Subject: One-handed bar clamp for our home workshop range

Hello,

We run discount DIY stores and want a one-handed bar clamp for people who glue up panels, frames and carcases alone: one hand on the clamp, the other on the work. We expect to sell 50,000 a year. The shelf price is about €20, so the finished clamp should cost us no more than €8.

It has to take work up to 800 mm wide and reach at least 80 mm in from the edge. The jaws should slide up to the work in one push. After that, each full squeeze should close them by at least 3 mm until they bite. We want 2,500 N on the work for a squeeze of no more than 450 N, and it must still be there when the hand opens. A finger of the same hand should free it at full load with no more than 100 N.

Customers clamp 18 mm boards lying low in the jaws, and they also catch an edge with the very tips. Both must be safe at full force.

The same tool should also push joints apart, from 250 mm or less to at least 1,000 mm, and change over without tools.

Please keep it under 2.1 kg, because it is held out at arm's length, and under 1,300 mm long for our shelves. It will live in dusty, damp garages with glue dripping on it, and should last 5,000 full-force squeezes. Nothing that touches the work may dent softwood or stain it.

It doesn't have to fit any other equipment, and we know of no product standard for it.

Regards,
Purchasing, hand tools

---

### What 2,500 N does to the tool

The pads' middle lies about 70 mm above the bar's axis, so full force bends the bar and loads the end jaw's socket with 2,500 × 0.07 = 175 N·m. Friction in the bar's guides and the return springs raise the push needed inside the housing to an estimated 3,100 N. Two further cases are an 18 mm board pressing on the foot of each jaw face, and full force at the tip.

I set the opening at 900 mm: 800 for the work and 100 for cauls and handling. Housing, end jaw and bar ends add 245 mm, which makes 1,145 mm. An opening of 1,100 mm would break the shelf limit.

### Gripping a bar anywhere along its length

| Option | Result at the brief's limits |
|---|---|
| Screw | Many turns, and a second hand on the work side |
| Toothed bar, 2 mm pitch | Holds only at every 2 mm, so the jaw can fall back by up to that much when the hand opens. About 450 teeth to cut, and glue fills them |
| Tilting plates on a plain bar | Hold at any point; the bar needs no teeth |

I take the plates. A drive pair carries the bar rearward, and a brake pair holds it while the trigger returns. The brake lets the bar slide shut, which gives the one-push closing.

Each plate is 4 mm thick with a 22.15 mm slot on the 22 mm bar. It tilts 2° and bites at two edges 4.8 mm apart along the bar. Pushed 28 mm above the axis, it locks from a friction of 4.8 / (2 × 28) = 0.09. At 15 mm it would need 0.16, too much for oiled steel. It lets go by itself up to about 4.8 / 22 = 0.2, so the bar must be kept oiled.

### Squeeze against stroke

The fingers press 133 mm below the trigger's pivot, and the trigger swings 19°. With the largest slot play, 0.2 mm, tilting the plates uses up 1.3 mm of the stroke.

| Nose below pivot | Hand force for 3,100 N, before friction in the trigger | Advance per squeeze |
|---|---|---|
| 10 mm | 233 N | 2.0 mm, too little |
| 13.5 mm | 315 N | 3.2 mm |
| 14 mm | 326 N | 3.4 mm, but too little force stays on short work |
| 20 mm | 466 N, too much | 5.4 mm |

So the noses sit 13.5 mm below the pivot, a ratio of 9.9. A stop parks the drive plates already tilted by 0.7°, so less of the stroke is lost.

### A bar that is light enough

A solid 22 × 8 mm bar of this length weighs 1.56 kg and would bring the clamp to about 2.2 kg. Hollowing both flanks to a 4 mm waist saves 0.41 kg and keeps about nine tenths of the bending stiffness in the jaws' plane, because the metal stays at the edges where the plates bite. At full force on the pads' middle, the stress at the front stop pin's hole is about 330 MPa, and at the tips 310 × 113.5 / 70 + 20 ≈ 520 MPa, so the bar is hardened C45. Its yield point must be specified well above the 490 MPa of the usual quenched and tempered state. Its tapered tip finds the plates' slots in assembly.

### Jaws that carry the load in plastic

A die-cast aluminium housing would need trimming, machined slots and paint. At €8 the housing, its jaw and the grip are one moulding in PA6-GF30. The jaws are 24 mm wide with a 3.6 mm middle web and ribs, so there are no thick lumps. A cross rib, a strut and a web stand behind each face's foot for thin boards.

The 8 mm pivot and fulcrum pins rest half in the housing and half in the cover. A step inside the cover bears on the housing's front wall and hands the cover's share back.

The end jaw's socket is ringed with hoops and has narrow lands on the bar. They slant by 0.6°, so the pads meet at the tips first and flatten under load.

### Letting go, and pushing apart

A lever with a ratio of about 7 to 1 pushes the brake's tail back towards square. Its button lies in the front of the grip.

For spreading, the end jaw comes off and goes on the bar's tail with its pad outward. A latch would need more parts than an M10 screw with a moulded knob, which lets go after six turns and needs no tool. A groove in the socket takes the tail's stop pin and lines up the hole.

### Pieces, materials and processes

| Piece | Material | Process and what it asks |
|---|---|---|
| Housing | PA6-GF30 | Moulded, parted on the middle plane; slides for bar slots, window and grip |
| Cover, release lever, knob | PA6-GF30 | Straight-pull moulds; draft, cored bosses; a warning printed in the cover's label field |
| End jaw | PA6-GF30 | Moulded round its nut; two interlocking slides form the socket |
| Trigger | PA6-GF30 | Moulded, open to the rear; side pins for the holes |
| Grip strap | TPE | Second shot on the grip |
| Pads (2) | TPU | Moulded; small lips that strip off the core |
| Spacers (2), knob cap | PP | Moulded; springy clips and hooks |
| Trigger core | C45 | Progressive die, hardened |
| Drive and brake plates (2 each) | C45 | Stamped, slot broached, hardened |
| Bar | C45 | Bright flat bar sawn, drilled, flanks and mark milled, hardened, blackened, mark enamelled; a drawn profile would save milling the flanks |
| Springs | Spring steel | Coiled; one size serves all four plate positions |

Bought: M10 × 30 screw and nut, two 8 × 22 hardened dowels, a 4 × 22 pin, two 5 × 12 grooved pins, two 3 × 20 spring pins and four 3.5 × 13 tapping screws.

### Building it from the open side

1. Mould the strap, end jaw and knob onto their partners, and pin the trigger to its core.
2. Lay in the brake plates; pass the release lever and trigger up through the floor window.
3. Set the three cross pins, then the drive plates.
4. Push the bar in from the rear, tip first. Add the springs and oil.
5. Fit the cover and its screws, then the stop pins, spacers and pads.
6. Snap the cap into the knob, slide on the end jaw and tighten the knob.

### Check against the brief

| Target | Verdict |
|---|---|
| 800 mm work | Met: 900 mm |
| 80 mm reach | Met: about 93 mm above the spacers |
| One-push closing | Met: the brake lets the bar slide shut over all 900 mm |
| 3 mm per squeeze | Met when new: 3.2 mm at the largest slot play. Missed once worn: 4.5 − 41.5 × tan 2.3° ≈ 2.8 mm at 0.24 mm of play, so the stop must park the drive plates steeper; to be tested with worn plates |
| 2,500 N for 450 N | Estimated 3,150 N while squeezing; to be tested |
| Force stays | Not shown: the estimate passes by only 1%, so the brake's give under load has to be worked out. With the noses 14 mm below the pivot, 2,450 N would remain on short work; at 13.5 mm, 3% more force leaves 2,450 × 1.03 ≈ 2,520 N, and 2,810 N on work 300 mm long. The force left on short work is to be measured |
| Release at 100 N | Missed unless well oiled: an estimated 75 N at a friction of 0.12, 101 N at 0.15, 126 N at 0.2. The lever needs a ratio of 10 to 1, for 126 × 7 / 10 ≈ 88 N, and its button more travel. Its nose would then press 7.6 × 7 / 10 ≈ 5.3 mm from its pin, and its 20° of free swing would let the brake's tail go only 5.3 × sin 20° ≈ 1.8 mm further instead of 2.6 mm. So lever, grip and the brake's room have to be laid out together; the finger's force is to be measured on a barely oiled bar |
| 18 mm boards, tip loading | 18 mm boards are to be tested. Tip loading is missed for now: there the end jaw's socket has little reserve once the nylon is damp. Its hoops must be thickened until damp jaws, loaded there to breaking, show a clear margin |
| Spreading 250 to 1,000 mm, no tools | Reach met: 210 to 1,143 mm; full force only to about 600 mm, and full squeezes allowed only to the bar's mark at 380 mm |
| 2.1 kg | Met: about 1.8 kg |
| 1,300 mm | Met: 1,145 mm |
| 5,000 squeezes | Missed until the brake's tail has room to tilt on worn slots; the rest is to be tested, as the drive plates' slot corners work near yield |
| Dust, damp, glue | To be tested; there are no seals, and steel parts rely on blackening and oil |
| No dents or stains | Dents: missed on low 18 mm boards, where the pads cover about 13 × 38 mm; 2,500 / (13 × 38) ≈ 5 N/mm², and softwood yields at about 3. The pads must be wider and reach down to the spacers. Tips and stains: to be tested; the spacers hold work 9.7 mm off the bar. Under wide, thick work the bar bows by about that much, so one spacer belongs in the middle |
| €8 | Not costed: quotes for 50,000 a year are still needed; served by the moulded frame, stamped plates, shared spring and standard pins |

Other trade-offs:

- As a spreader the bar buckles sideways at π² × 210,000 × 440 / 1,143² ≈ 700 N at full length. It carries full force only to about 600 mm. A full squeeze gives more, and can make it spring aside at the user from 1,143 × √(700 / 3,150) ≈ 540 mm on. To bear twice that squeeze it would have to be 2 × 3,150 / 700 = 9 times as stiff sideways; widened in proportion, the bar alone would weigh (1.56 − 0.41) × ∛9 ≈ 2.4 kg. Instead it carries a lasting mark that comes out of the housing at 1,143 / √9 ≈ 380 mm: a notch 3 mm wide and 0.5 mm deep in the hollow of each flank, where no plate rubs, filled with white enamel. In clamping the mark is out too, at openings below about 725 mm, so a warning printed in the cover's sunken label field says that for spreading one must squeeze with one finger beyond the mark and stop if the bar bows; this is to be tried at full length. But a finger's 100 N already gives 3,150 × 100 / 450 = 700 N, enough to buckle the bar there, so the trigger needs a force limiter for spreading.
- On a dry bar the drive plates can stay wedged. This stays open until the release can push them square too.
- If the slots wear beyond about 0.24 mm of play, the brake may no longer tilt far enough to hold full load. The work would then come loose, so the brake's tail needs more room to tilt, sized from the wear after 5,000 squeezes.

The model below doesn't have these changes yet: the thicker hoops of the socket, the brake's room to tilt, the force limiter, the 10 to 1 lever, the drive plates' release and steeper parking, and the larger pads. The socket, the brake and the limiter hold up its release, because they can hurt someone; the others go in with them.

design.py (build123d, millimetres) builds the pieces and their assembly, and ends with product, the parts list, where each made piece names the folder of its shop programs. Its other words: bodies: what moves as one, the first standing still; joins: how the copies of a body hold; joints: a tree, each at 0 in the pose drawn; after: joints that move first; holds_by: the pair that keeps a setting, or hand, or load; flexible: thin and springy; stops: copies that meet at the end of a range; followers: pushed along until they touch; springs: their two ends; order: each copy with the way it comes from, and how far; show: about six seconds of the product at work; stands: false if it is held, hung or bolted down; comes_out: pulls right out; yearly: how many are made in a year; spec: the ratings, loads, sizes and flows of such a product. Part 1 of 2:

FILE: design.py
"""One-handed trigger bar clamp and spreader, 900 mm, 2500 N.

Most pieces are drawn in side view: X forward along the bar from where the pads meet,
Y up from the bar's axis, Z from the middle plane toward the cover.
"""
from functools import cache
from math import acos, atan2, cos, degrees, hypot, radians, sin, tan

from build123d import *


OPENING = 900
DRAFT, CORE_DRAFT = 1, 0.6
PLAY = 0.2

# Bar: a drawn profile whose flanks are milled into bright flat bar (h9) here
BAR_H, BAR_W, BAR_R = 22, 8, 1.5
FLANK_R, FLANK_DEPTH = 19, 2
HOLE_D, HOLE_END = 10.5, 13  # clears the M10 knob screw
STOP_D, STOP_L, STOP_OFFSET, STOP_SINK = 5, 12, 20, 9.6  # the countersink leaves a lead-in of 0.3 in the web
KNOB_X, STOP_X = 43.5, -139.3  # the tail pin lands on the housing's rear wall
FRONT_STOP_X = 15.3  # just behind the end jaw, which it lines up with the hole; it passes through the spacers
BAR_FRONT, LEAD_L, LEAD = 70, 2, 1.5  # through the whole of the end jaw's socket; the tapered tip finds the plates' slots
STOPS = [STOP_X - OPENING - STOP_D / 2, FRONT_STOP_X]
HOLES = [STOPS[0] - STOP_OFFSET, KNOB_X]
BAR_TAIL = HOLES[0] - HOLE_END
# A notch in the hollow of each flank comes out of the housing's rear wall where full squeezes must end in spreading
SPREAD_FULL, NOTCH_R, NOTCH_L, NOTCH_DEPTH = 380, 12, 3, 0.5
NOTCH_X = HOLES[0] + SPREAD_FULL - KNOB_X + STOP_X

# Housing; outlines are corners (x, y) or (x, y, radius)
HALF, ROOM, BOX_FRONT, NOSE_X = 13, 10.5, -30.5, -26
BOX = [(-137.5, 20.5, 5), (-142, -31, 5), (-131, -40, 5), (-39, -40, 5), (BOX_FRONT, -29.5, 5), (BOX_FRONT, 23.5, 5), (-74, 63, 6)]
COVER = [(-135.6, 19.4, 3), (-139.9, -30.2, 3), (-130.3, -38, 3), (-40, -38, 3), (-32.5, -28.8, 3), (-32.5, 22.6, 3), (-74.2, 60.5, 4)]
SHOULDER = [(-137, 19.5, 1), (-119, 27.5, 1), (-117, 33.5, 1), (-120.5, 32.8, 3)]
NOSE = [(-33, -18), (NOSE_X, -13, 2), (NOSE_X, 14.5, 2), (-33, 15.5)]
PANEL, PANEL_TOP = 14, 30.5
BAND, BAND_Y = 14.7, (-22, 13)
RAMP_X, RAMP_L, RAMPS, RAMP_DEPTH = -121, 12, 4, 1.2  # ramps and square lands take turns
RAMP_ROWS = [[(-125, -34), (-49, -34), (-42, -27), (-42, -24), (-125, -24)], [(-125, 15.5), (-42, 15.5), (-42, 18.5), (-49, 25.5), (-125, 25.5)]]
LABEL_AT, LABEL, MARK_DEPTH = (-77, -5), (58, 26), 0.3
LINE_ROWS, LINE_PITCH = [(-121, -5, 24), (-41, 0, 10)], 5
POCKET = [(-134, 18.5, 2), (-136.6, -12, 2), (-136.6, -30.5, 2), (-129.5, -36.7, 2), (-40.7, -36.7, 2), (-34, -28.3, 2), (-34, 21.9, 8), (-74.4, 58.5, 3)]
FRONT_GUIDE_X, REAR_GUIDE_X, NOSE_HOLLOW = -35, -129.5, (6.9, 10.3, -10, 11)
# The cover carries half of the load on the pins: a step on its inside bears on the pocket's front wall and spares the rim
STEP, STEP_H, STEP_PLAY = [(-37, 0, 1), (BOX_FRONT, 0), (BOX_FRONT, 63), (-74.4, 63), (-74.4, 54.4, 1), (-37, 20.5, 5)], 2.5, 0.05

# Jaws
JAW_HALF, WEB_HALF, EDGE_R = 12, 1.8, 0.7
JAW = [(-7, 103), (-78, 58.5), (-78, 40), (-34, 20.5), (-7, 48.5)]
JAW_POCKETS = [[(-43, 76.5, 1), (-74, 57, 1), (-43, 29.5, 1)], [(-8, 98.3, 1), (-40.5, 78, 1), (-40.5, 27.5, 1), (-32, 27.5, 1), (-8, 52.5, 1)]]
WEB_HOLE, WEB_HOLE_D = (-48, 53), 2.5
END_HALF, END_REAR, END_FRONT, END_FOOT, SOCKET_Y = 12, 18, 70, -20, 15.5
END_JAW = [(7, 107), (7, 48), (END_REAR, 36, 4), (END_REAR, END_FOOT, 2), (END_FRONT, END_FOOT, 4), (END_FRONT, 30, 15)]
END_POCKETS = [[(8, 100.5, 1), (8, 51, 1), (22.5, 36.5, 3), (22.5, SOCKET_Y, 1), (31, SOCKET_Y, 1), (31, 72.5, 1)],
               [(33.5, 69.5, 1), (33.5, SOCKET_Y, 1), (66, SOCKET_Y, 1), (66, 30.3, 11)]]
# The socket carries 175 N m from pad to bar: hoops round it, a band over its groove and a hub on each side
SOCKET_HALF, SOCKET_BAND, SEAT_D, HUB_D = 8.7, 7, 18, 25
SOCKET_BAYS = [(22.5, 25), (28, 30.5), (33.5, 35.5), (38.5, 58), (61, 66)]  # the hoops stand close where the floor bears the bar or its tail
PIN_GROOVE = (7, 3.5, 1.5)  # half width, half height and corner radius
SOCKET_PLAY, LAND_PLAY = 0.15, 0.1
ROOF_L, FLOOR_L, LAND_HALF, TONGUE_Y = 27, 23, 2.8, 6.5  # lands keep roof and floor parallel; the floor's ends inside the rear hoop
TOE, PAD_TIP = CORE_DRAFT, 113.5  # the lands slant by their draft, which toes the end jaw in: the pads meet at the tip, and lie flat under load
END_AT = Location((KNOB_X, 0), TOE) * Pos(-KNOB_X, 0)
END_FACE_AT = END_AT.inverse() * Location((0, PAD_TIP), TOE) * Pos(0, -PAD_TIP)
FACE_X, FACE_T, FACE_HALF = 5, 3.8, 17
FACE = [(0, 28), (FACE_HALF, 28.4, 2), (FACE_HALF, 108, 2), (0, 115, 40)]  # half outlines run from the middle, round one side, to the middle
# Work that lies on the spacers presses on the foot of each face: a cross rib inside the pad's skirt, a strut and a web carry it into the jaw
HEEL, HEEL_HALF, HEEL_WEB = (13, 30.2), 15, (38, 49)
JAW_STRUT, END_STRUT, STRUT_HALF = (38, 11.5), (0, 7), 10  # angle and length from the heel

# Pads and spacers
PAD_T, PAD_HALF, PAD_WAIST, PAD_FOOT = 13.5, 20, 19.2, 25
PAD = [(0, PAD_FOOT), (PAD_HALF, PAD_FOOT, 3), (PAD_HALF, 110, 3), (0, 118.5, 43)]
PAD_GROOVES, GROOVE_W = [45, 69, 93], 3
LIP, LIP_L, LIP_Y = 0.7, 9, (42, 96)
SPACER_L, SPACER_HALF, SPACER_FOOT, SPACER_WALL = 21.5, 19, -22, 1.5
FINGER_HALF, FINGER_Y, FINGER_RIBS, FINGER_PITCH = 17.5, (-4, 10), 4, 3.5
SPACER = [(0, SPACER_FOOT), (SPACER_HALF, SPACER_FOOT, 1.5), (SPACER_HALF, -5), *[(FINGER_HALF, y) for y in FINGER_Y], (SPACER_HALF, 11), (SPACER_HALF, 16.5, 1.5), (0, 24.5, 45)]
SPACER_CLIP = [(0, -23), (6, -23), (3, -12.3), (3, -11.3), (3.8, -10.3), (3.8, -8.5), (4.4, -6), (4.4, -4.5), (6.9, -3.2), (6.9, 3.2), (4.4, 4.5),
               (4.4, 11), (2.5, 11), (2.5, 12.5), (4.4, 12.5), (4.4, 19), (0, 19)]
SPACER_CHAMBER = [(5.8, -12), (7.3, -20.4), (17.4, -20.4), (17.4, -5.8), (15.9, -4.8), (15.9, 10.8), (17.4, 11.8), (17.4, 15.5), (5.8, 18.7),
                  (5.8, 5.4), (8.3, 4.1), (8.3, -4.1), (5.8, -5.4)]

# Grip: its back is a hollow arc at the neck and a long arc below
GRIP_HALF, GRIP_R, GRIP_TOP, GRIP_FOOT, BEHIND = 12.5, 13.2, -39, -141, -150
NECK_AT, NECK_R, BACK_R, RAKE = (-139.6, -50.5), 14, 220, 21
BACK_AT = Vector(NECK_AT) + Vector(NECK_R + BACK_R, 0).rotate(Axis.Z, -RAKE)
GRIP = [(BEHIND, GRIP_TOP), (BEHIND, GRIP_FOOT), (-120.5, GRIP_FOOT, 5), (-107, -108, 30), (-104.5, -94, 3), (-112, -89.5, 3), (-107.5, -69, 3), (-101.5, -66.5, 3), (-98.5, -47, 10), (-90, GRIP_TOP)]
GRIP_WALL, CHANNEL_Y = 4.2, (-138, -41.8)
WINDOW_X, WINDOW_Y, WINDOW_HALF = -121, (-44, -36.1), 7.1  # trigger and release pass through the floor here
GRIP_RIBS = [(-84, -123.5), (-122, -118)]  # height and front edge; the upper one stops the release
STRAP_T, STRAP_REACH, STRAP_Y = 1.6, 8, (-134, -53)
RING_ANGLES, RING_ROUND = [19.8, 17.7, 15.6, 13.8], 60
CHEQUER_FROM, CHEQUER_STEP, CHEQUER_ROWS, CHEQUER_ROUND = 2.2, 0.62, 17, 18

# Trigger, drawn upright about its pivot
PIVOT, LEAN, STROKE = (-71, 43), 8, 19  # the stroke ends before the trigger meets the grip
TRIGGER_AT = Location(PIVOT, LEAN)
TRIGGER_HALF, TRIGGER_R, TRIGGER_WALL, TRIGGER_REAR, TRIGGER_FLOOR = 11.3, 9, 2.2, 0.8, -177
TRIGGER_FRONT = [(21.3, -82), (20, -116), (24, -188)]
TRIGGER = [(TRIGGER_REAR, -85.7), (TRIGGER_REAR, -179), (28, -185), (28, -88.7), (8, -85.9)]
RIVETS, RIVET_D, RIVET_L = [(7, -110), (7, -149.5)], 3, 20  # spring pins, 3.3 to 3.5 across when free, drawn as fitted
CORE_T, CORE_GAP, CORE_BEND_R, CORE_NOTCH_R, CORE_PLAY = 2, 9, 3, 2, 0.3
CORE_REAR, CORE_FRONT, CORE_WEB_TOP, CORE_FOOT = 2.5, 17.5, -60, -164
CORE_FLAT = CORE_FRONT - CORE_T - CORE_BEND_R
CORE_LEG = [(CORE_FLAT, CORE_FOOT), (CORE_FLAT, CORE_WEB_TOP), (CORE_FLAT, -14, 30), (6.5, 8, 8), (-7, 8, 8), (-10.8, -14.5, 12), (CORE_REAR, -57, 30), (CORE_REAR, CORE_FOOT, 2)]

# The noses, 13.5 below the pivot, press the drive plates with 9.9 times the hand's force. Each pair of plates is pushed 28 or 29.5 above the
# bar's axis, so that it cocks and bites the bar's edges from a friction of 0.09 on, and lets go by itself up to 0.2: the drive pair carries
# the bar rearward, and the brake pair holds it while the trigger returns. Plates
PIVOT_D, FULCRUM_D, RELEASE_PIN_D, PIN_L, PIN_END_PLAY = 8, 8, 4, 22, 0.4  # dowels, ISO 8734 and ISO 2338, shut in by the cover
PIVOT_BOSS_D, FULCRUM_BOSS_D, RELEASE_BOSS_D = 20, 16, 12
PLATE_T, PLATE_W, SLOT_W, SLOT_H = 4, 20.4, 8.4, 22.15  # the broach and the h9 bar keep the play between 0.1 and 0.2
COCK = degrees(acos(BAR_H / hypot(SLOT_H, PLATE_T)) - atan2(PLATE_T, SLOT_H))  # tilt at which a slot bites the bar
DRIVE_HEAD, BRAKE_HEAD = 7, 4.5  # half widths
DRIVE_PLATE = [(0, -20.5), (PLATE_W / 2, -20.5, 3), (PLATE_W / 2, 17, 4), (DRIVE_HEAD, 24, 4), (DRIVE_HEAD, 32.5, 2), (0, 32.5)]
BRAKE_PLATE = [(0, -36), (5, -36, 2), (5, -26, 4), (PLATE_W / 2, -17, 4), (PLATE_W / 2, 17.5, 2), (BRAKE_HEAD, 17.5, 2), (BRAKE_HEAD, 30.3, 2), (0, 30.3)]
FULCRUM, NOSE_Y = (-103, 28), 29.5
DRIVE_STOP_Y, PARK = -12, 0.7  # a stop parks the drive pair partly cocked, so that it bites early in the stroke
# Each pair has one spring above the bar and one below: the drive pair returns without binding, and the brake's head never leaves its pin
SPRING_D, SPRING_WIRE, SPRING_L = 9, 1, 14  # the drive springs' seats stand clear of the loaded brake
DRIVE_SPRING_Y, BRAKE_SPRING_Y = (19, -16.2), (16.2, -16.2)

# Release, 7 to 1: a light spring keeps its nose on the brake's tail, and it swings on forward if the brake has to cock further;
RELEASE_AT, RELEASE_SWING, RELEASE_FREE, RELEASE_HALF, RELEASE_WALL = (-98.3, -26), 11, 20, 6.5, 2.6
RELEASE_TIP = [(-112, -91.5, 2), (-103, -91.5, 2)]
RELEASE = [(-94.3, -22, 3.9), (-101, -22, 3), (-105.2, -33.4, 6), (-103.2, -40, 5), (-108.5, -54, 10), *RELEASE_TIP, (-98, -68, 10), (-97.3, -52, 20), (-94.3, -37, 10)]
RELEASE_HOLLOW = [(-96.9, -31), (-100.8, -31), (-100.5, -40), (-105.9, -54.5), (-109.1, -89), (-105.1, -89), (-100.6, -68), (-99.9, -52), (-96.9, -37)]
LIGHT_AT, LIGHT_D, LIGHT_WIRE, LIGHT_L = (-94.3, -31.7), 4.5, 0.4, 8  # the light spring

# Ribs in the housing as (rear, front, foot, top)
SEAT_T, SEAT_ABOVE, SEAT_BELOW = 2, (11.6, 23.4), (-20.6, -11.6)  # the plate springs' seats
RAIL_L, RAIL_Y, RAIL_REACH = 7, 3.5, 3  # two rails on each flank cradle a spring
BAR_GUIDE, FULCRUM_RIB = (-136, -130, 10.5, 14), (-97, -75, 26, 30)
TRIGGER_STOP = (CORE_FRONT - 0.05, CORE_FRONT + 9, -79, -76)
CAGE_X, CAGE_Y = -90.6, (-37.5, -27)  # round the light spring; its front stops the trigger, its rear the release

# Cover screws, 3.5 x 13 thread-forming, from the far side
SCREWS = [(-44, 18.5), (-89.5, 42.8), (-38.5, -18), (-127, -29.5)]
SCREW_D, SCREW_L, SCREW_HEAD_D = 3.5, 13, 6.6
SCREW_SEAT, PILOT_D, COVER_BOSS_D, HOUSING_BOSS_D = -2.5, 2.9, 7.6, 10.6

# Knob, moulded round the head of an ISO 4017 M10 x 30 screw
KNOB_AF, KNOB_H, KNOB_FLOOR = 46, 17, 4
CAP_AF, CAP_T, DISH_R, DISH_DEPTH = 37.5, 3, 120, 1.2
HOOK_X, HOOK_T, HOOK_W, HOOK_Z, BARB = 16, 1.5, 6, 2, 0.8
BOLT_D, BOLT_L, BOLT_PITCH, HEX_AF, HEAD_H, NUT_H = 10, 30, 1.5, 16, 6.4, 8.4
NUT_SEAT, NUT_COLLAR = -7, 1.5  # the screw draws the nut onto its seat, and a collar of plastic shuts it in
NUT_AT = Pos(KNOB_X, 0, NUT_SEAT - NUT_H)
HEAD_SEAT, COLLAR_T, COLLAR_D = 2.5, 2, 13  # a collar of plastic shuts the head in


def outline(corners):
    """A polygon through corners (x, y), rounded where they are (x, y, radius)."""
    with BuildSketch() as sketch:
        Polygon(*[c[:2] for c in corners], align=None)
        for x, y, radius in (c for c in corners if len(c) == 3 and c[2]):
            fillet(sketch.vertices().sort_by_distance((x, y, 0))[0], radius)
    return sketch.face()


def both_sides(half):
    """The corners of a symmetric outline from those of its right half."""
    return half + [(-c[0], *c[1:]) for c in half[-2:0:-1]]


def drafted(face, z0, z1, angle=DRAFT, edge=0):
    """A prism of the face from z0 to z1, toward which it narrows by the draft; edge rounds its rim there."""
    prism = Solid.extrude(face.moved(Pos(0, 0, z0)), (0, 0, z1 - z0))
    prism = prism.draft(prism.faces().sort_by(Axis.Z)[1:-1], Plane((0, 0, z0), z_dir=(0, 0, z1 - z0)), angle)
    return prism.fillet(edge, prism.faces().sort_by(Axis.Z)[-1 if z1 > z0 else 0].edges()) if edge else prism


def slab(face, half, angle=DRAFT, edge=0):
    """A prism that is drafted both ways from the middle plane."""
    return drafted(face, 0, half, angle, edge) + drafted(face, 0, -half, angle, edge)


def grown(face, by):
    return Face(face.outer_wire().offset_2d(by, kind=Kind.INTERSECTION))


def disc(at, d):
    return Face(Wire.make_circle(d / 2, Plane((*at, 0))))


def strip(x0, x1, y0, y1, r=0.6):
    return outline([(x0, y0, r), (x1, y0, r), (x1, y1, r), (x0, y1, r)])


def octagon(across):
    return outline([(*tuple(Vector(across / 2 / cos(radians(22.5)), 0).rotate(Axis.Z, 22.5 + 45 * k))[:2], 2) for k in range(8)])


def along_bar(x, way=1):
    """A place on the bar's axis whose Z looks forward (1) or rearward (-1), with Y up."""
    return Location((x, 0, 0), (0, 90 * way, 0))


def side_core(face, x, way, length=130, draft=CORE_DRAFT):
    """A room that begins at x with this section and widens along the bar."""
    return along_bar(x, way) * drafted(grown(face, length * tan(radians(draft))), length, 0, draft)


def bar_slot(play=PLAY):
    return strip(-BAR_W / 2 - play, BAR_W / 2 + play, -BAR_H / 2 - play, BAR_H / 2 + play, BAR_R + play / 2)


def stroke_stop(rear, foot, top):
    """A rib whose front lies along the trigger core at the end of the stroke."""
    swing = radians(STROKE - LEAN)
    front = [(PIVOT[0] + CORE_REAR / cos(swing) - (PIVOT[1] - y) * tan(swing), y, 0.6) for y in (foot, top)]
    return outline([(rear, foot, 0.3), *front, (rear, top, 0.3)])


def plate_x(pair, y, depth=0):
    """Where a pair of plates lies at this height, so many plates behind its front."""
    x, at, tilt = pair
    return x + (at - y) * tan(radians(tilt)) - depth * PLATE_T / cos(radians(tilt))


# A pair is a point of its front and its tilt: the drive pair rests on the core's noses, the brake pair on the fulcrum pin
DRIVE = (outline(CORE_LEG).moved(TRIGGER_AT).bounding_box().min.X, NOSE_Y, PARK)
BRAKE = (FULCRUM[0] - FULCRUM_D / 2 / cos(radians(COCK)), FULCRUM[1], COCK)
SPRING_SEATS = [(plate_x(pair, y + SPRING_D / 2, 2) - SPRING_L, y) for pair, heights in ((DRIVE, DRIVE_SPRING_Y), (BRAKE, BRAKE_SPRING_Y)) for y in heights]


def make_bar():
    with BuildPart() as bar:
        with BuildSketch(Plane.YZ.offset(BAR_TAIL)):
            RectangleRounded(BAR_H, BAR_W, BAR_R)
            with GridLocations(0, BAR_W + 2 * (FLANK_R - FLANK_DEPTH), 1, 2):
                Circle(FLANK_R, mode=Mode.SUBTRACT)
        extrude(amount=BAR_FRONT - BAR_TAIL)
        with BuildSketch(Plane.YZ.offset(NOTCH_X)):
            with GridLocations(0, BAR_W + 2 * (NOTCH_R - FLANK_DEPTH - NOTCH_DEPTH), 1, 2):
                Circle(NOTCH_R)
        extrude(amount=NOTCH_L / 2, both=True, mode=Mode.SUBTRACT)
        with BuildSketch():
            Polygon((BAR_FRONT - LEAD_L, BAR_H / 2), (BAR_FRONT, BAR_H / 2 - LEAD), (BAR_FRONT, BAR_H / 2), align=None)
            mirror(about=Plane.XZ)
        extrude(amount=BAR_W, both=True, mode=Mode.SUBTRACT)
        with Locations(*[(x, 0) for x in HOLES]):
            Hole(HOLE_D / 2)
        with Locations(*[(x, 0, BAR_W / 2) for x in STOPS]):
            CounterSinkHole(STOP_D / 2, STOP_SINK / 2, counter_sink_angle=90)
    return bar.part


def grip_round(inset, reach=60):
    """The grip's round back, less inset, with flanks that open toward the front."""
    r, neck = GRIP_R - inset, Vector(NECK_AT)
    with BuildPart() as back:
        with BuildLine() as path:
            CenterArc(neck, NECK_R, 60, -60 - RAKE)
            CenterArc(BACK_AT, BACK_R, 180 - RAKE, RAKE + 7)
        with BuildSketch(Plane(path.line @ 0, x_dir=path.line @ 0 - neck, z_dir=path.line % 0)):
            with BuildLine():
                flare = r + reach * tan(radians(DRAFT))
                ThreePointArc((GRIP_R, r), (inset, 0), (GRIP_R, -r))
                Polyline((GRIP_R, -r), (reach, -flare), (reach, flare), (GRIP_R, r))
            make_face()
        sweep(path=path.wire())
    return back.part


@cache
def grip_solid():
    with BuildPart() as grip:
        add(slab(outline(GRIP), GRIP_HALF))
        sides = grip.faces().filter_by(Plane.XY)
        fillet([e for side in sides for e in side.edges() if e.center().Y < GRIP_TOP - 1 and e.center().X > BEHIND + 1], 2)
        add(grip_round(0), mode=Mode.INTERSECT)
        fillet(grip.edges().filter_by(lambda e: e.bounding_box().max.Y < GRIP_FOOT + 1 and e.center().X < BACK_AT.X - BACK_R + GRIP_R / 2), 1.9)
    return grip.part


def grip_channel(inset=GRIP_WALL):
    """The hollow of the grip, open to the front."""
    with BuildPart() as channel:
        add(side_core(strip(-HALF, HALF, *CHANNEL_Y), BEHIND, 1, 180))
        add(grip_round(inset, 170), mode=Mode.INTERSECT)
    return channel.part

@cache
def strap_bed():
    """The step in the grip's back that the strap fills."""
    with BuildSketch() as zone:
        add(strip(-160, -100, *STRAP_Y))
        with Locations(BACK_AT):
            Circle(BACK_R - STRAP_REACH, mode=Mode.SUBTRACT)
        fillet(zone.vertices().filter_by(lambda v: v.X > -150), 3)
    with BuildPart() as bed:
        add([drafted(zone.face(), side * HALF, 0, 2) for side in (1, -1)])
        add(grip_round(STRAP_T), mode=Mode.SUBTRACT)
    return bed.part


def grip_pattern():
    """Four ring grooves above a chequered field."""
    def section(angle):
        return Location(BACK_AT, 180 - angle) * Pos(BACK_R - GRIP_R, 0)

    ring = Solid.revolve(disc((GRIP_R + 0.2, 0), 1.4), 2 * RING_ROUND, Axis.Y).rotate(Axis.Y, -RING_ROUND)
    dimple = drafted(outline([(1.9, 0), (0, 2.2), (-1.9, 0), (0, -2.2)]), GRIP_R + 0.15, GRIP_R - 0.45, 45)
    cuts = [section(angle) * ring for angle in RING_ANGLES]
    for row in range(CHEQUER_ROWS):
        count = 6 + row % 2
        cuts += [section(CHEQUER_FROM + row * CHEQUER_STEP) * Rot(0, 90 + (k - (count - 1) / 2) * CHEQUER_ROUND, 0) * dimple for k in range(count)]
    return cuts


def make_grip_strap():
    with BuildPart() as strap:
        add(grip_solid())
        add(strap_bed(), mode=Mode.INTERSECT)
        add(grip_pattern(), mode=Mode.SUBTRACT)
    return strap.part


def face_plate(angle, length):
    """The plate that carries a pad, on the front side of X = 0, and the strut behind its foot."""
    (x, y), root, (low, high) = HEEL, FACE_X + 2, HEEL_WEB
    end = Vector(HEEL) + Vector(length, 0).rotate(Axis.Z, angle)
    with BuildPart() as plate:
        with BuildSketch(along_bar(0)):
            add(outline(both_sides(FACE)))
        extrude(amount=PAD_T)
        add(slab(strip(FACE_X, FACE_X + FACE_T, 0, 130), PAD_HALF, CORE_DRAFT), mode=Mode.INTERSECT)
        add(slab(strip(root, x + 1, y - FACE_T / 2, y + FACE_T / 2), HEEL_HALF, CORE_DRAFT))
        add(slab(strip(-0.7, length, -WEB_HALF, WEB_HALF).moved(Location(HEEL, angle)), STRUT_HALF, CORE_DRAFT))
        add(slab(outline([(root, y), HEEL, (end.X, end.Y), (end.X, low), (root, high)]), WEB_HALF))
    return plate.part

def side_panel(face, z0):
    """A flank of the box: gable, raised panel with two rows of ramps, and band with label field."""
    with BuildPart() as ramps:
        with BuildSketch(Plane.XZ), Locations(*[(RAMP_X + 2 * k * RAMP_L, PANEL) for k in range(RAMPS)]):
            Polygon((0, 0), (RAMP_L, -RAMP_DEPTH), (RAMP_L, 0), align=None)
        extrude(amount=50, both=True)
        with BuildSketch():
            add([outline(row) for row in RAMP_ROWS])
        extrude(amount=BAND, mode=Mode.INTERSECT)
    with BuildPart() as panel:
        add(drafted(face, z0, BAND))
        with BuildSketch(Plane.YZ):
            low, high = BAND_Y
            Polygon((-50, PANEL), (low - 0.7, PANEL), (low, BAND), (high, BAND), (high + 0.7, PANEL), (PANEL_TOP - 1, PANEL), (PANEL_TOP, HALF),
                    (70, HALF), (70, 20), (-50, 20), align=None)
        extrude(amount=-150, mode=Mode.SUBTRACT)
        add(ramps.part, mode=Mode.SUBTRACT)
        with BuildSketch(Plane.XY.offset(BAND)):
            with Locations(LABEL_AT):
                RectangleRounded(*LABEL, 1)
            for x, y, length in LINE_ROWS:
                with Locations((x, y)), GridLocations(0, LINE_PITCH, 1, 3):
                    Rectangle(length, 1)
        extrude(amount=-MARK_DEPTH, mode=Mode.SUBTRACT)
    return panel.part


def add_fittings(side):
    """Spring cradles, pin bosses and the drive plates' stop on the inside of one flank."""
    root, legs, stop = side * (ROOM + 0.5), CORE_GAP / 2 + CORE_T + CORE_PLAY, plate_x(DRIVE, DRIVE_STOP_Y - 2)
    within = grown(outline(POCKET), -side / 2)  # bosses join the housing's wall, and the cover's keep clear of it
    for x, y in SPRING_SEATS:
        room = Pos(x - 1, y) * along_bar(0) * Solid.make_cylinder(SPRING_D / 2 + 0.3, SPRING_L)
        add([drafted(strip(x + side / 2, x + RAIL_L, rail - 1, rail + 1), root, side * RAIL_REACH) - room for rail in (y - RAIL_Y, y + RAIL_Y)])
    add(drafted(strip(*FULCRUM_RIB), root, side * (DRIVE_HEAD + 0.6)))
    for at, pin, boss, reach in ((PIVOT, PIVOT_D, PIVOT_BOSS_D, legs), (FULCRUM, FULCRUM_D, FULCRUM_BOSS_D, BRAKE_HEAD + 0.5),
                                 (RELEASE_AT, RELEASE_PIN_D, RELEASE_BOSS_D, RELEASE_HALF + PLAY)):
        add(drafted((disc(at, boss) & within).faces()[0], root, side * reach))
        add(Solid.extrude(disc(at, pin + PLAY), (0, 0, side * (PIN_L / 2 + PIN_END_PLAY))), mode=Mode.SUBTRACT)
    add(drafted(strip(stop, stop + 2.5, DRIVE_STOP_Y - 2, DRIVE_STOP_Y + 2), root, side * (legs + 0.3)))


def front_cores():
    """The bar's front slot, two hollows in the nose, and the window in the floor."""
    hollow = side_core(strip(*NOSE_HOLLOW), BOX_FRONT, 1)
    return [side_core(bar_slot(), FRONT_GUIDE_X, 1), side_core(strip(-WINDOW_HALF, WINDOW_HALF, *WINDOW_Y), WINDOW_X, 1, 160), hollow, hollow.mirror(Plane.XY)]


def rear_core():
    """The bar's rear slot."""
    return side_core(bar_slot(), REAR_GUIDE_X, -1)


def add_cage():
    """The light spring's seat, roof and floor, and a rib behind it."""
    (x, y), half = LIGHT_AT, LIGHT_D / 2 + 0.3
    cage = stroke_stop(CAGE_X, *CAGE_Y) - strip(x, x + LIGHT_L, y - half, y + half, 0.3)
    add(drafted(cage.faces()[0], -ROOM - 0.5, LIGHT_D / 2, CORE_DRAFT))
    add(drafted(strip(CAGE_X + 0.4, CAGE_X + 2.4, y - half - 1, y + half + 1), -ROOM - 0.5, -half))


def make_housing():
    with BuildPart() as housing:
        add(slab(outline(JAW), JAW_HALF, edge=EDGE_R))
        add([drafted(outline(p), side * JAW_HALF, side * WEB_HALF, edge=EDGE_R) for p in JAW_POCKETS for side in (1, -1)], mode=Mode.SUBTRACT)
        with Locations(WEB_HOLE):
            Hole(WEB_HOLE_D / 2)
        add(face_plate(*JAW_STRUT).mirror(Plane.YZ))
        ribs = [along_bar(0) * drafted(strip(-HALF, HALF, y - 1.5, y + 1.5), BEHIND, front, CORE_DRAFT) for y, front in GRIP_RIBS]
        add(grip_solid() - strap_bed() - (grip_channel() - ribs))
        add([drafted(outline(BOX), 0, HALF, edge=1.2), drafted(outline(BOX), 0, -HALF, edge=3)])
        add([slab(outline(NOSE), HALF - 0.4, edge=EDGE_R), slab(outline(SHOULDER), HALF - 1)])
        add(side_panel(grown(outline(BOX), -3.5), ROOM + 1).mirror(Plane.XY))
        add(drafted(outline(POCKET), ROOM, -ROOM, edge=1), mode=Mode.SUBTRACT)
        add(drafted(grown(outline(COVER), 0.05), HALF, ROOM), mode=Mode.SUBTRACT)
        add([drafted(strip(x - SEAT_T, x, *(SEAT_ABOVE if y > 0 else SEAT_BELOW)), -ROOM - 0.5, SPRING_D / 2, CORE_DRAFT) for x, y in SPRING_SEATS])
        for rib in (strip(*BAR_GUIDE), strip(*TRIGGER_STOP).moved(TRIGGER_AT)):
            add(drafted(rib, -ROOM - 0.5, RELEASE_HALF, CORE_DRAFT))
        add([drafted(disc(at, HOUSING_BOSS_D), -ROOM - 0.5, 0) for at in SCREWS])
        add_fittings(-1)
        add_cage()
        add([drafted(disc(at, SCREW_HEAD_D + 1), -BAND, SCREW_SEAT) for at in SCREWS], mode=Mode.SUBTRACT)
        with Locations(*SCREWS):
            Cylinder(SCREW_D / 2 + PLAY, 6, mode=Mode.SUBTRACT)
        add([*front_cores(), rear_core()], mode=Mode.SUBTRACT)
    return housing.part


def make_cover():
    with BuildPart() as cover:
        add(side_panel(grown(outline(COVER), -0.15), ROOM))
        add_fittings(1)
        add(drafted((outline(STEP) & grown(outline(POCKET), -STEP_PLAY)).faces()[0], ROOM + 0.5, ROOM - STEP_H))
        add(drafted(stroke_stop(CAGE_X + 1, LIGHT_AT[1] - 2, LIGHT_AT[1] + 2), ROOM + 0.5, LIGHT_D / 2 + 0.3, CORE_DRAFT))
        add([drafted(disc(at, COVER_BOSS_D), ROOM + 0.5, 0) for at in SCREWS])
        add([drafted(disc(at, PILOT_D), 0, SCREW_SEAT + SCREW_L + 0.7, CORE_DRAFT) for at in SCREWS], mode=Mode.SUBTRACT)
    return cover.part


def socket_cores():
    """The end jaw's socket, which takes either end of the bar; only its front mouth, whose walls carry no tension, has a groove for the tail's pin,
    which lines up the hole. The two cores meet at the screw, and a tongue of each runs on through the other and forms a land."""
    half, high, r = PIN_GROOVE
    cores = []
    for room, tongue in ((ROOF_L, FLOOR_L), (FLOOR_L, ROOF_L)):
        edge = BAR_H / 2 + LAND_PLAY - tongue * tan(radians(CORE_DRAFT))
        with BuildPart() as core:
            add(side_core(bar_slot(SOCKET_PLAY), 0, 1, 70))
            add(side_core(strip(-LAND_HALF, LAND_HALF, TONGUE_Y, BAR_H, 0), room, -1, room + 1), mode=Mode.SUBTRACT)
            add(side_core(strip(-LAND_HALF, LAND_HALF, -edge, -TONGUE_Y, 0), -tongue, 1, tongue))
        cores.append(core.part)
    front, rear = cores
    groove = side_core(strip(-half, half, -high, high, r), STOP_OFFSET - STOP_D / 2 - PLAY, 1, 65)
    return [Pos(KNOB_X, 0) * (front + groove), Location((KNOB_X, 0), 180) * rear]


def screw_core():
    """The knob screw's way through the end jaw, as far as the nut."""
    return drafted(disc((KNOB_X, 0), HOLE_D), END_HALF, NUT_SEAT, CORE_DRAFT)


def make_end_jaw():
    nut, below, above, hub = NUT_AT * hexagon(NUT_H), END_FOOT - 2, SOCKET_Y + 2, NUT_SEAT - NUT_H - NUT_COLLAR
    with BuildPart() as jaw:
        add(slab(outline(END_JAW), END_HALF, edge=EDGE_R))
        for side in (1, -1):
            add([drafted(outline(p), side * END_HALF, side * WEB_HALF, edge=EDGE_R) for p in END_POCKETS], mode=Mode.SUBTRACT)
            for rear, front in SOCKET_BAYS:
                add(drafted(strip(rear, front, below, -SOCKET_Y), side * END_HALF, side * WEB_HALF), mode=Mode.SUBTRACT)
                for rows in [(below, above)] if rear < KNOB_X else [(below, -SOCKET_BAND), (SOCKET_BAND, above)]:
                    add(drafted(strip(rear, front, *rows), side * END_HALF, side * SOCKET_HALF), mode=Mode.SUBTRACT)
        add([END_FACE_AT * face_plate(*END_STRUT), drafted(disc((KNOB_X, 0), SEAT_D), 0, END_HALF), drafted(disc((KNOB_X, 0), HUB_D), 0, hub)])
        add([nut, drafted(disc((KNOB_X, 0), COLLAR_D), hub, hub + NUT_COLLAR)], mode=Mode.SUBTRACT)
        for core in (*socket_cores(), screw_core()):
            add(core, mode=Mode.SUBTRACT)
    return jaw.part


def make_pad():
    """The clamping face lies on Z = 0, the skirt below it."""
    with BuildPart() as pad:
        add(drafted(outline(both_sides(PAD)), -PAD_T, 0, edge=1))
        with BuildSketch(mode=Mode.PRIVATE) as notches:
            add(strip(PAD_WAIST, PAD_HALF + 3, *PAD_GROOVES[1:]))
            with Locations(*[(PAD_HALF, y) for y in PAD_GROOVES]):
                RegularPolygon(GROOVE_W / 2, 4)
            mirror(about=Plane.YZ)
        add([drafted(f, -PAD_T, 0, -DRAFT) for f in notches.faces()], mode=Mode.SUBTRACT)
        add(drafted(grown(outline(both_sides(FACE)), PLAY), -PAD_T, -FACE_X), mode=Mode.SUBTRACT)
        with BuildSketch(Plane.YZ), Locations(*[(y, 0) for y in PAD_GROOVES]):
            RegularPolygon(GROOVE_W / 2, 4)
        extrude(amount=PAD_HALF, both=True, mode=Mode.SUBTRACT)
        with BuildSketch(Plane.XZ):
            RegularPolygon(GROOVE_W / 2 + 0.5, 4)
        extrude(amount=-130, mode=Mode.SUBTRACT)
        with BuildSketch(*[Plane.XZ.offset(-y) for y in LIP_Y]):
            edge, back = FACE_HALF, -FACE_X - FACE_T
            Polygon((edge + 0.5, back), (edge - LIP, back), (edge - LIP, back - 0.8), (edge + 0.5, back - 3.5), align=None)
            mirror(about=Plane.YZ)
        extrude(amount=LIP_L / 2, both=True)
    return pad.part


def spacer_slot():
    return drafted(grown(outline(both_sides(SPACER_CLIP)), SPACER_L * tan(radians(CORE_DRAFT))), 0, SPACER_L, CORE_DRAFT)


def make_spacer():
    """A clip that is pushed onto the bar from above and pinches its lower edges; open on Z = 0."""
    with BuildPart() as spacer:
        add(drafted(outline(both_sides(SPACER)), 0, SPACER_L, CORE_DRAFT))
        chamfer(spacer.faces().sort_by(Axis.Z)[-1].edges(), 0.5)
        add(spacer_slot(), mode=Mode.SUBTRACT)
        chamber = drafted(outline(SPACER_CHAMBER), 0, SPACER_L - SPACER_WALL, CORE_DRAFT)
        add([chamber, chamber.mirror(Plane.YZ)], mode=Mode.SUBTRACT)
        for side in (1, -1):
            with BuildSketch(Plane((side * (FINGER_HALF - 0.5), sum(FINGER_Y) / 2, SPACER_L / 2), x_dir=(0, 0, -side), z_dir=(side, 0, 0))):
                with GridLocations(FINGER_PITCH, 0, FINGER_RIBS, 1):
                    SlotOverall(10, 1.4, rotation=70)
            extrude(amount=1)
    return spacer.part


def trigger_round(inset):
    """The trigger's front, less inset, with flanks that open toward the rear."""
    half, r = TRIGGER_HALF - inset, TRIGGER_R - inset
    with BuildPart() as front:
        with BuildLine() as path:
            ThreePointArc(*TRIGGER_FRONT)
        with BuildSketch(Plane(path.line @ 0, x_dir=(path.line % 0).rotate(Axis.Z, -90), z_dir=path.line % 0)):
            add(outline([(inset, 0.3 - half, r), (35, -half - 0.3), (35, half + 0.3), (inset, half - 0.3, r)]))
        sweep(path=path.wire())
    return front.part


def make_trigger():
    pad = CORE_GAP / 2 + CORE_T + PLAY + 2.5
    with BuildPart() as hollow:
        add(trigger_round(TRIGGER_WALL))
        # The floor, a rib under the core and a pad at each pin
        ribs = [strip(-12, 12, y - TRIGGER_WALL, y) for y in (TRIGGER_FLOOR + TRIGGER_WALL / 2, CORE_FOOT - 0.5)]
        ribs += [strip(z - 2.5, z + 2.5, y - 2.7, y + 2.7) for _, y in RIVETS for z in (-pad, pad)]
        add([along_bar(0, -1) * drafted(rib, -26, -CORE_REAR - 2, CORE_DRAFT) for rib in ribs], mode=Mode.SUBTRACT)
    with BuildPart() as trigger:
        add(trigger_round(0))
        with BuildSketch():
            Polygon(*TRIGGER, align=None)
        extrude(amount=HALF, both=True, mode=Mode.INTERSECT)
        add(hollow.part, mode=Mode.SUBTRACT)
        with Locations(*RIVETS):
            Hole(RIVET_D / 2)
    return trigger.part

def make_trigger_core():
    with BuildPart() as core:
        with BuildSketch(Plane.XY.offset(CORE_GAP / 2)):
            add(outline(CORE_LEG))
            Circle((PIVOT_D + CORE_PLAY) / 2, mode=Mode.SUBTRACT)
            with Locations(*RIVETS):
                Circle(RIVET_D / 2, mode=Mode.SUBTRACT)
        extrude(amount=CORE_T)
        mirror(about=Plane.XY)
        with BuildSketch(Plane.XZ.offset(-CORE_WEB_TOP - CORE_NOTCH_R)):
            with Locations((CORE_FLAT, 0)):
                RectangleRounded(2 * (CORE_BEND_R + CORE_T), CORE_GAP + 2 * CORE_T, CORE_BEND_R + CORE_T - 1e-3)
                RectangleRounded(2 * CORE_BEND_R, CORE_GAP, CORE_BEND_R - 1e-3, mode=Mode.SUBTRACT)
            split(bisect_by=Plane.YZ.offset(CORE_FLAT))
        extrude(amount=CORE_WEB_TOP + CORE_NOTCH_R - CORE_FOOT)
        with BuildSketch():  # the legs leave the web with a radius
            add(strip(CORE_FLAT, CORE_FRONT + 5, CORE_WEB_TOP, CORE_WEB_TOP + 10, CORE_NOTCH_R))
        extrude(amount=CORE_GAP, both=True, mode=Mode.SUBTRACT)
    return core.part


def locking_plate(half):
    with BuildPart() as plate:
        with BuildSketch():
            add(outline(both_sides(half)))
            RectangleRounded(SLOT_W, SLOT_H, BAR_R, mode=Mode.SUBTRACT)
        extrude(amount=PLATE_T / 2, both=True)
    return plate.part


def make_drive_plate():
    return locking_plate(DRIVE_PLATE)


def make_brake_plate():
    return locking_plate(BRAKE_PLATE)


def make_release_lever():
    with BuildPart() as lever:
        add(drafted(outline(RELEASE), -RELEASE_HALF, RELEASE_HALF, CORE_DRAFT))
        add(drafted(outline(RELEASE_HOLLOW), -RELEASE_HALF, RELEASE_HALF - RELEASE_WALL), mode=Mode.SUBTRACT)
        add(drafted(disc(RELEASE_AT, RELEASE_PIN_D + 2 * PLAY), -RELEASE_HALF, RELEASE_HALF, CORE_DRAFT), mode=Mode.SUBTRACT)
    return lever.part


def placed_screw():
    return Pos(0, 0, HEAD_SEAT) * make_knob_screw()

def make_knob():
    screw, collar = placed_screw(), HEAD_SEAT + HEAD_H + COLLAR_T
    with BuildPart() as knob:
        add(drafted(octagon(KNOB_AF), KNOB_H, 0))
        chamfer(knob.faces().sort_by(Axis.Z)[-1].edges(), 1)
        add(drafted(octagon(CAP_AF + 0.3), KNOB_H, KNOB_FLOOR, edge=1), mode=Mode.SUBTRACT)
        # Hub, ribs, the screw's collar and windows for the cap's hooks
        add(drafted(disc((0, 0), HUB_D), KNOB_FLOOR, KNOB_H - CAP_T))
        with PolarLocations(0, 4, start_angle=45):
            add(drafted(strip(10, CAP_AF / 2 + 2, -1.2, 1.2), KNOB_FLOOR, KNOB_H - CAP_T))
        add([screw, drafted(disc((0, 0), COLLAR_D), collar, collar - COLLAR_T), drafted(disc((0, 0), HEX_AF + 3), KNOB_H, collar)], mode=Mode.SUBTRACT)
        with PolarLocations(0, 2):
            add(drafted(strip(HOOK_X - HOOK_T - 1.3, HOOK_X + 0.15, -3.6, 3.6, 0.3), KNOB_FLOOR, 0), mode=Mode.SUBTRACT)
            add(drafted(strip(HOOK_X - HOOK_T - 1.5, HOOK_X + 1.5, -3.8, 3.8, 0.3), 0, HOOK_Z), mode=Mode.SUBTRACT)
    return knob.part


def make_knob_cap():
    seat, catch = KNOB_H - CAP_T, HOOK_Z - 0.15
    with BuildPart() as cap:
        add(drafted(octagon(CAP_AF), seat, KNOB_H))
        with Locations((0, 0, KNOB_H - DISH_DEPTH + DISH_R)):
            Sphere(DISH_R, rotation=(90, 0, 0), mode=Mode.SUBTRACT)
        with BuildSketch(Plane.XZ):  # two snap hooks; a slope at the root of each catch draws the cap onto the hub
            Polygon((HOOK_X - HOOK_T - 0.3, seat), (HOOK_X - HOOK_T, 0.2), (HOOK_X - 0.3, 0.2), (HOOK_X + BARB, catch - 0.3), (HOOK_X + BARB, catch),
                    (HOOK_X + 0.3, catch), (HOOK_X, HOOK_Z + 0.1), (HOOK_X, seat), align=None)
            mirror(about=Plane.YZ)
        extrude(amount=HOOK_W / 2, both=True)
    return cap.part


def coil(d, wire, length):
    with BuildPart() as spring:
        with BuildSketch():
            Circle(d / 2)
            Circle(d / 2 - wire, mode=Mode.SUBTRACT)
        extrude(amount=length)
    return spring.part


def make_plate_spring():
    return coil(SPRING_D, SPRING_WIRE, SPRING_L)


def make_release_spring():
    return coil(LIGHT_D, LIGHT_WIRE, LIGHT_L)


def dowel(d, length):
    with BuildPart() as pin:
        with BuildSketch():
            Circle(d / 2)
        extrude(amount=length)
        chamfer(pin.edges().filter_by(GeomType.CIRCLE), d / 10)
    return pin.part


def make_trigger_pin():
    with BuildPart() as pin:
        Cylinder(RIVET_D / 2, RIVET_L)
        chamfer(pin.edges().filter_by(GeomType.CIRCLE), 0.3)
        Hole(RIVET_D / 2 - 0.6)
        Box(0.4, RIVET_D, RIVET_L, align=(Align.CENTER, Align.MAX, Align.CENTER), mode=Mode.SUBTRACT)
    return pin.part


def make_cover_screw():
    with BuildPart() as screw:
        with BuildSketch(Plane.XZ):
            Polygon((0, -SCREW_L), (0.35, -SCREW_L), (SCREW_D / 2, 2.8 - SCREW_L), (SCREW_D / 2, 0), (SCREW_HEAD_D / 2, 0), (SCREW_HEAD_D / 2, 1.7), (2.25, 2.9), (0, 2.9), align=None)
        revolve(axis=Axis.Z)
        with BuildSketch(Plane.XY.offset(2.9)), PolarLocations(0, 2, angular_range=180):
            Rectangle(3.8, 0.8)
        extrude(amount=-1.6, mode=Mode.SUBTRACT)
    return screw.part


def hexagon(height):
    with BuildPart() as head:
        with BuildSketch():
            RegularPolygon(HEX_AF / 2, 6, major_radius=False)
        extrude(amount=height)
        with BuildSketch(Plane.XZ):
            r = HEX_AF / 2
            Polygon((0, 0), (r, 0), (r + 1.3, 1), (r + 1.3, height - 1), (r, height), (0, height), align=None)
        revolve(axis=Axis.Z, mode=Mode.INTERSECT)
    return head.part


def make_knob_screw():
    with BuildPart() as screw:
        add(hexagon(HEAD_H))
        Cylinder(BOLT_D / 2, BOLT_L, align=(Align.CENTER, Align.CENTER, Align.MAX))
        chamfer(screw.faces().sort_by(Axis.Z)[0].edges(), 0.6)
    return screw.part


def make_nut():
    with BuildPart() as nut:
        add(hexagon(NUT_H))
        Hole(BOLT_D / 2)
    return nut.part


SIDE = Location((0, 0, -GRIP_FOOT), (90, 0, 0))  # stands the side view upright, the grip on the floor
KNOB_AT = SIDE * END_AT * Pos(KNOB_X, 0, END_HALF)
SEAM_X = NOSE_X + SPACER_L

if __name__ == "__main__":
    pad, spacer, cover_screw, trigger_pin = make_pad(), make_spacer(), make_cover_screw(), make_trigger_pin()
    drive_plate, brake_plate, spring = make_drive_plate(), make_brake_plate(), make_plate_spring()
    stop_pin = dowel(STOP_D, STOP_L)
    assembly = Compound(children=[
        SIDE * make_housing(),  # Housing-1
        SIDE * make_grip_strap(),  # Grip strap-1
        SIDE * make_cover(),  # Cover-1
        *[SIDE * Location((*at, SCREW_SEAT), (180, 0, 0)) * cover_screw for at in SCREWS],  # Cover screw
        SIDE * make_bar(),  # Bar-1
        *[SIDE * Pos(x, 0, -STOP_L / 2) * stop_pin for x in STOPS],  # Stop pin
        SIDE * END_AT * make_end_jaw(),  # End jaw-1
        SIDE * along_bar(0) * pad,  # Pad-1
        SIDE * END_AT * END_FACE_AT * along_bar(0, -1) * pad,  # Pad-2
        *[SIDE * along_bar(SEAM_X, way) * spacer for way in (-1, 1)],  # Spacer
        KNOB_AT * make_knob(),  # Knob-1
        KNOB_AT * make_knob_cap(),  # Knob cap-1
        KNOB_AT * placed_screw(),  # Knob screw-1
        SIDE * END_AT * NUT_AT * make_nut(),  # Nut-1
        SIDE * TRIGGER_AT * make_trigger(),  # Trigger-1
        SIDE * TRIGGER_AT * make_trigger_core(),  # Trigger core-1
        *[SIDE * TRIGGER_AT * Pos(*at) * trigger_pin for at in RIVETS],  # Trigger pin
        SIDE * Pos(*PIVOT, -PIN_L / 2) * dowel(PIVOT_D, PIN_L),  # Pivot pin-1
        SIDE * Pos(*FULCRUM, -PIN_L / 2) * dowel(FULCRUM_D, PIN_L),  # Fulcrum pin-1
        *[SIDE * Location((plate_x(DRIVE, 0, k + 0.5), 0), PARK) * along_bar(0) * drive_plate for k in range(2)],  # Drive plate
        *[SIDE * Location((plate_x(BRAKE, 0, k + 0.5), 0), COCK) * along_bar(0) * brake_plate for k in range(2)],  # Brake plate
        *[SIDE * Pos(*at) * along_bar(0) * spring for at in SPRING_SEATS],  # Plate spring
        SIDE * make_release_lever(),  # Release lever-1
        SIDE * Pos(*LIGHT_AT) * along_bar(0) * make_release_spring(),  # Release spring-1
        SIDE * Pos(*RELEASE_AT, -PIN_L / 2) * dowel(RELEASE_PIN_D, PIN_L),  # Release pin-1
    ])


def spot(x, y, z=0):
    """A point of the side view, in the product."""
    return list((SIDE * Pos(x, y, z)).position)


def made(folder, material, finish, **more):
    return {"folder": folder, "material": material, "finish": finish, **more}


BLACK, RED = "#2b2c2e plastic", "#c42a3a plastic"
FORWARD, REARWARD, ACROSS, NEAR = [1, 0, 0], [-1, 0, 0], [0, 1, 0], [0, -1, 0]
UNSCREWED = -14 * 360  # the thread lets go after 6 turns; the rest, drawing the screw out of the bar, is counted as turns too
DRIVE_TRAVEL = 4.5  # of the core's noses
ADVANCE = DRIVE_TRAVEL - (NOSE_Y - DRIVE_STOP_Y) * tan(radians(COCK - PARK))  # of the bar in one stroke, after the plates have cocked

product = {
    "name": "One-handed trigger bar clamp and spreader, 900 mm",
    "yearly": 50000,
    "stands": False,  # held in the hand
    "pieces": {
        "Housing": made("housing", "PA6-GF30", BLACK),
        "Grip strap": made("grip_strap", "TPE", "#303133 plastic"),
        "Cover": made("cover", "PA6-GF30", BLACK),
        "Bar": made("bar", "steel C45", "blackened steel"),
        "End jaw": made("end_jaw", "PA6-GF30", BLACK),
        "Pad": made("pad", "TPU", RED),
        "Spacer": made("spacer", "PP", RED, flexible=True),
        "Knob": made("knob", "PA6-GF30", BLACK),
        "Knob cap": made("knob_cap", "PP", RED),
        "Trigger": made("trigger", "PA6-GF30", RED),
        "Trigger core": made("trigger_core", "steel C45", "blackened steel"),
        "Drive plate": made("drive_plate", "steel C45", "blackened steel"),
        "Brake plate": made("brake_plate", "steel C45", "blackened steel"),
        "Plate spring": made("plate_spring", "spring steel", "oiled spring steel"),
        "Release spring": made("release_spring", "spring steel", "oiled spring steel"),
        "Release lever": made("release_lever", "PA6-GF30", RED),
        "Cover screw": {"bought": "TAPPING 3.5x13", "finish": "blackened steel"},
        "Knob screw": {"bought": "ISO4017 M10x30"},
        "Nut": {"bought": "ISO4032 M10"},
        "Release pin": {"bought": "ISO2338 4x22"},
        "Pivot pin": {"bought": "hardened dowel pin 8 m6 x 22, steel, ISO 8734", "material": "hardened steel, 60 HRC", "finish": "ground steel", "grams": 8.6},
        "Fulcrum pin": {"bought": "hardened dowel pin 8 m6 x 22, steel, ISO 8734", "material": "hardened steel, 60 HRC", "finish": "ground steel", "grams": 8.6},
        "Stop pin": {"bought": "grooved pin 5 x 12, steel, DIN 1473", "material": "steel", "finish": "blackened steel", "grams": 1.8},  # its ridges, 5.25 across, are left off
        "Trigger pin": {"bought": "slotted spring pin ISO 8752 3 x 20, heavy duty, 6.32 kN", "material": "spring steel", "finish": "blackened steel", "grams": 0.7, "flexible": True},
    },
    "bodies": {
        "frame": ["Housing-1"],
        "bar": ["Bar-1", "Stop pin-1", "Stop pin-2"],
        "end jaw": ["End jaw-1", "Pad-2", "Nut-1"],
        "knob": ["Knob-1", "Knob cap-1", "Knob screw-1"],
        "rear spacer": ["Spacer-1"],
        "front spacer": ["Spacer-2"],
        "trigger": ["Trigger-1", "Trigger core-1", "Trigger pin-1", "Trigger pin-2"],
        "drive plates": ["Drive plate-1", "Drive plate-2"],
        "brake plates": ["Brake plate-1", "Brake plate-2"],
        "release lever": ["Release lever-1"],
    },
    "joins": [
        ["Grip strap-1", "Housing-1", "overmould"],
        ["Pad-1", "Housing-1", "snap"],
        ["Pad-2", "End jaw-1", "snap"],
        ["End jaw-1", "Nut-1", "overmould"],
        ["Knob-1", "Knob screw-1", "overmould"],
        ["Knob cap-1", "Knob-1", "snap"],
        *[[f"Stop pin-{k}", "Bar-1", "press"] for k in (1, 2)],
        *[[f"Trigger pin-{k}", other, "press"] for k in (1, 2) for other in ("Trigger-1", "Trigger core-1")],
    ],
    "joints": [
        {"name": "trigger", "type": "hinge", "on": "frame", "moves": "trigger", "at": spot(*PIVOT), "axis": ACROSS, "range": [0, STROKE]},
        {"name": "drive", "type": "slide", "on": "frame", "moves": "drive plates", "at": spot(plate_x(DRIVE, 0, 1), 0), "axis": REARWARD, "range": [0, DRIVE_TRAVEL + 0.1]},
        {"name": "release", "type": "hinge", "on": "frame", "moves": "release lever", "at": spot(*RELEASE_AT), "axis": ACROSS, "range": [-RELEASE_FREE, RELEASE_SWING]},
        # The brake plates rock on the face of the fulcrum pin and slide a little on each other
        {"name": "brake", "type": "hinge", "on": "frame", "moves": "brake plates", "at": spot(plate_x(BRAKE, FULCRUM[1], 1), FULCRUM[1]), "axis": ACROSS, "range": [0, 1.5]},
        # Only opening needs the release; the brake lets the bar be pushed shut
        {"name": "bar", "type": "slide", "on": "frame", "moves": "bar", "at": spot(NOSE_X, 0), "axis": FORWARD, "range": [0, OPENING],
         "after": {"release": RELEASE_SWING}, "holds_by": ["Brake plate-1", "Bar-1"]},
        # Screwed to the tail with its pad outward, the end jaw spreads from 210 to 1143. The bar then bears
        # the full force to about 600, and some 700 N at full length before it bows aside. Only the jaw's way off is a joint
        {"name": "end jaw", "type": "slide", "on": "bar", "moves": "end jaw", "at": spot(KNOB_X, 0), "axis": FORWARD, "range": [0, BAR_FRONT - END_REAR + 2],
         "after": {"knob": UNSCREWED}, "comes_out": True},
        {"name": "knob", "type": "screw", "on": "end jaw", "moves": "knob", "at": spot(KNOB_X, 0), "axis": ACROSS, "pitch": BOLT_PITCH, "range": [UNSCREWED, 0], "comes_out": True},
        # The spacers also pull off the bar upward
        {"name": "rear spacer", "type": "slide", "on": "bar", "moves": "rear spacer", "at": spot(SEAM_X, 0), "axis": FORWARD, "range": [-OPENING, 0],
         "after": {"bar": OPENING}, "holds_by": ["Spacer-1", "Bar-1"]},
        {"name": "front spacer", "type": "slide", "on": "bar", "moves": "front spacer", "at": spot(SEAM_X, 0), "axis": FORWARD, "range": [-OPENING, END_REAR - SEAM_X - SPACER_L - PLAY],
         "after": {"bar": OPENING, "rear spacer": -OPENING}, "holds_by": ["Spacer-2", "Bar-1"]},
    ],
    "followers": [
        {"joint": "drive", "between": ["Drive plate-1", "Trigger core-1"], "toward": -1},
        {"joint": "brake", "between": ["Brake plate-1", "Release lever-1"], "toward": -1},
    ],
    "stops": [
        {"joint": "bar", "at": 0, "between": ["Pad-1", "Pad-2"]},
        {"joint": "bar", "at": OPENING, "between": ["Stop pin-1", "Housing-1"]},
        {"joint": "trigger", "at": 0, "between": ["Trigger core-1", "Housing-1"]},
        {"joint": "trigger", "at": STROKE, "between": ["Trigger core-1", "Housing-1"]},
        {"joint": "release", "at": -RELEASE_FREE, "between": ["Release lever-1", "Housing-1"]},
        {"joint": "release", "at": RELEASE_SWING, "between": ["Release lever-1", "Housing-1"]},
    ],
    "springs": [
        *[{"copy": f"Plate spring-{k + 1}", "from": ["frame", spot(x, y)], "to": [plates, spot(x + SPRING_L, y)]}
          for k, ((x, y), plates) in enumerate(zip(SPRING_SEATS, 2 * ["drive plates"] + 2 * ["brake plates"]))],
        {"copy": "Release spring-1", "from": ["frame", spot(LIGHT_AT[0] + LIGHT_L, LIGHT_AT[1])], "to": ["release lever", spot(*LIGHT_AT)]},
    ],
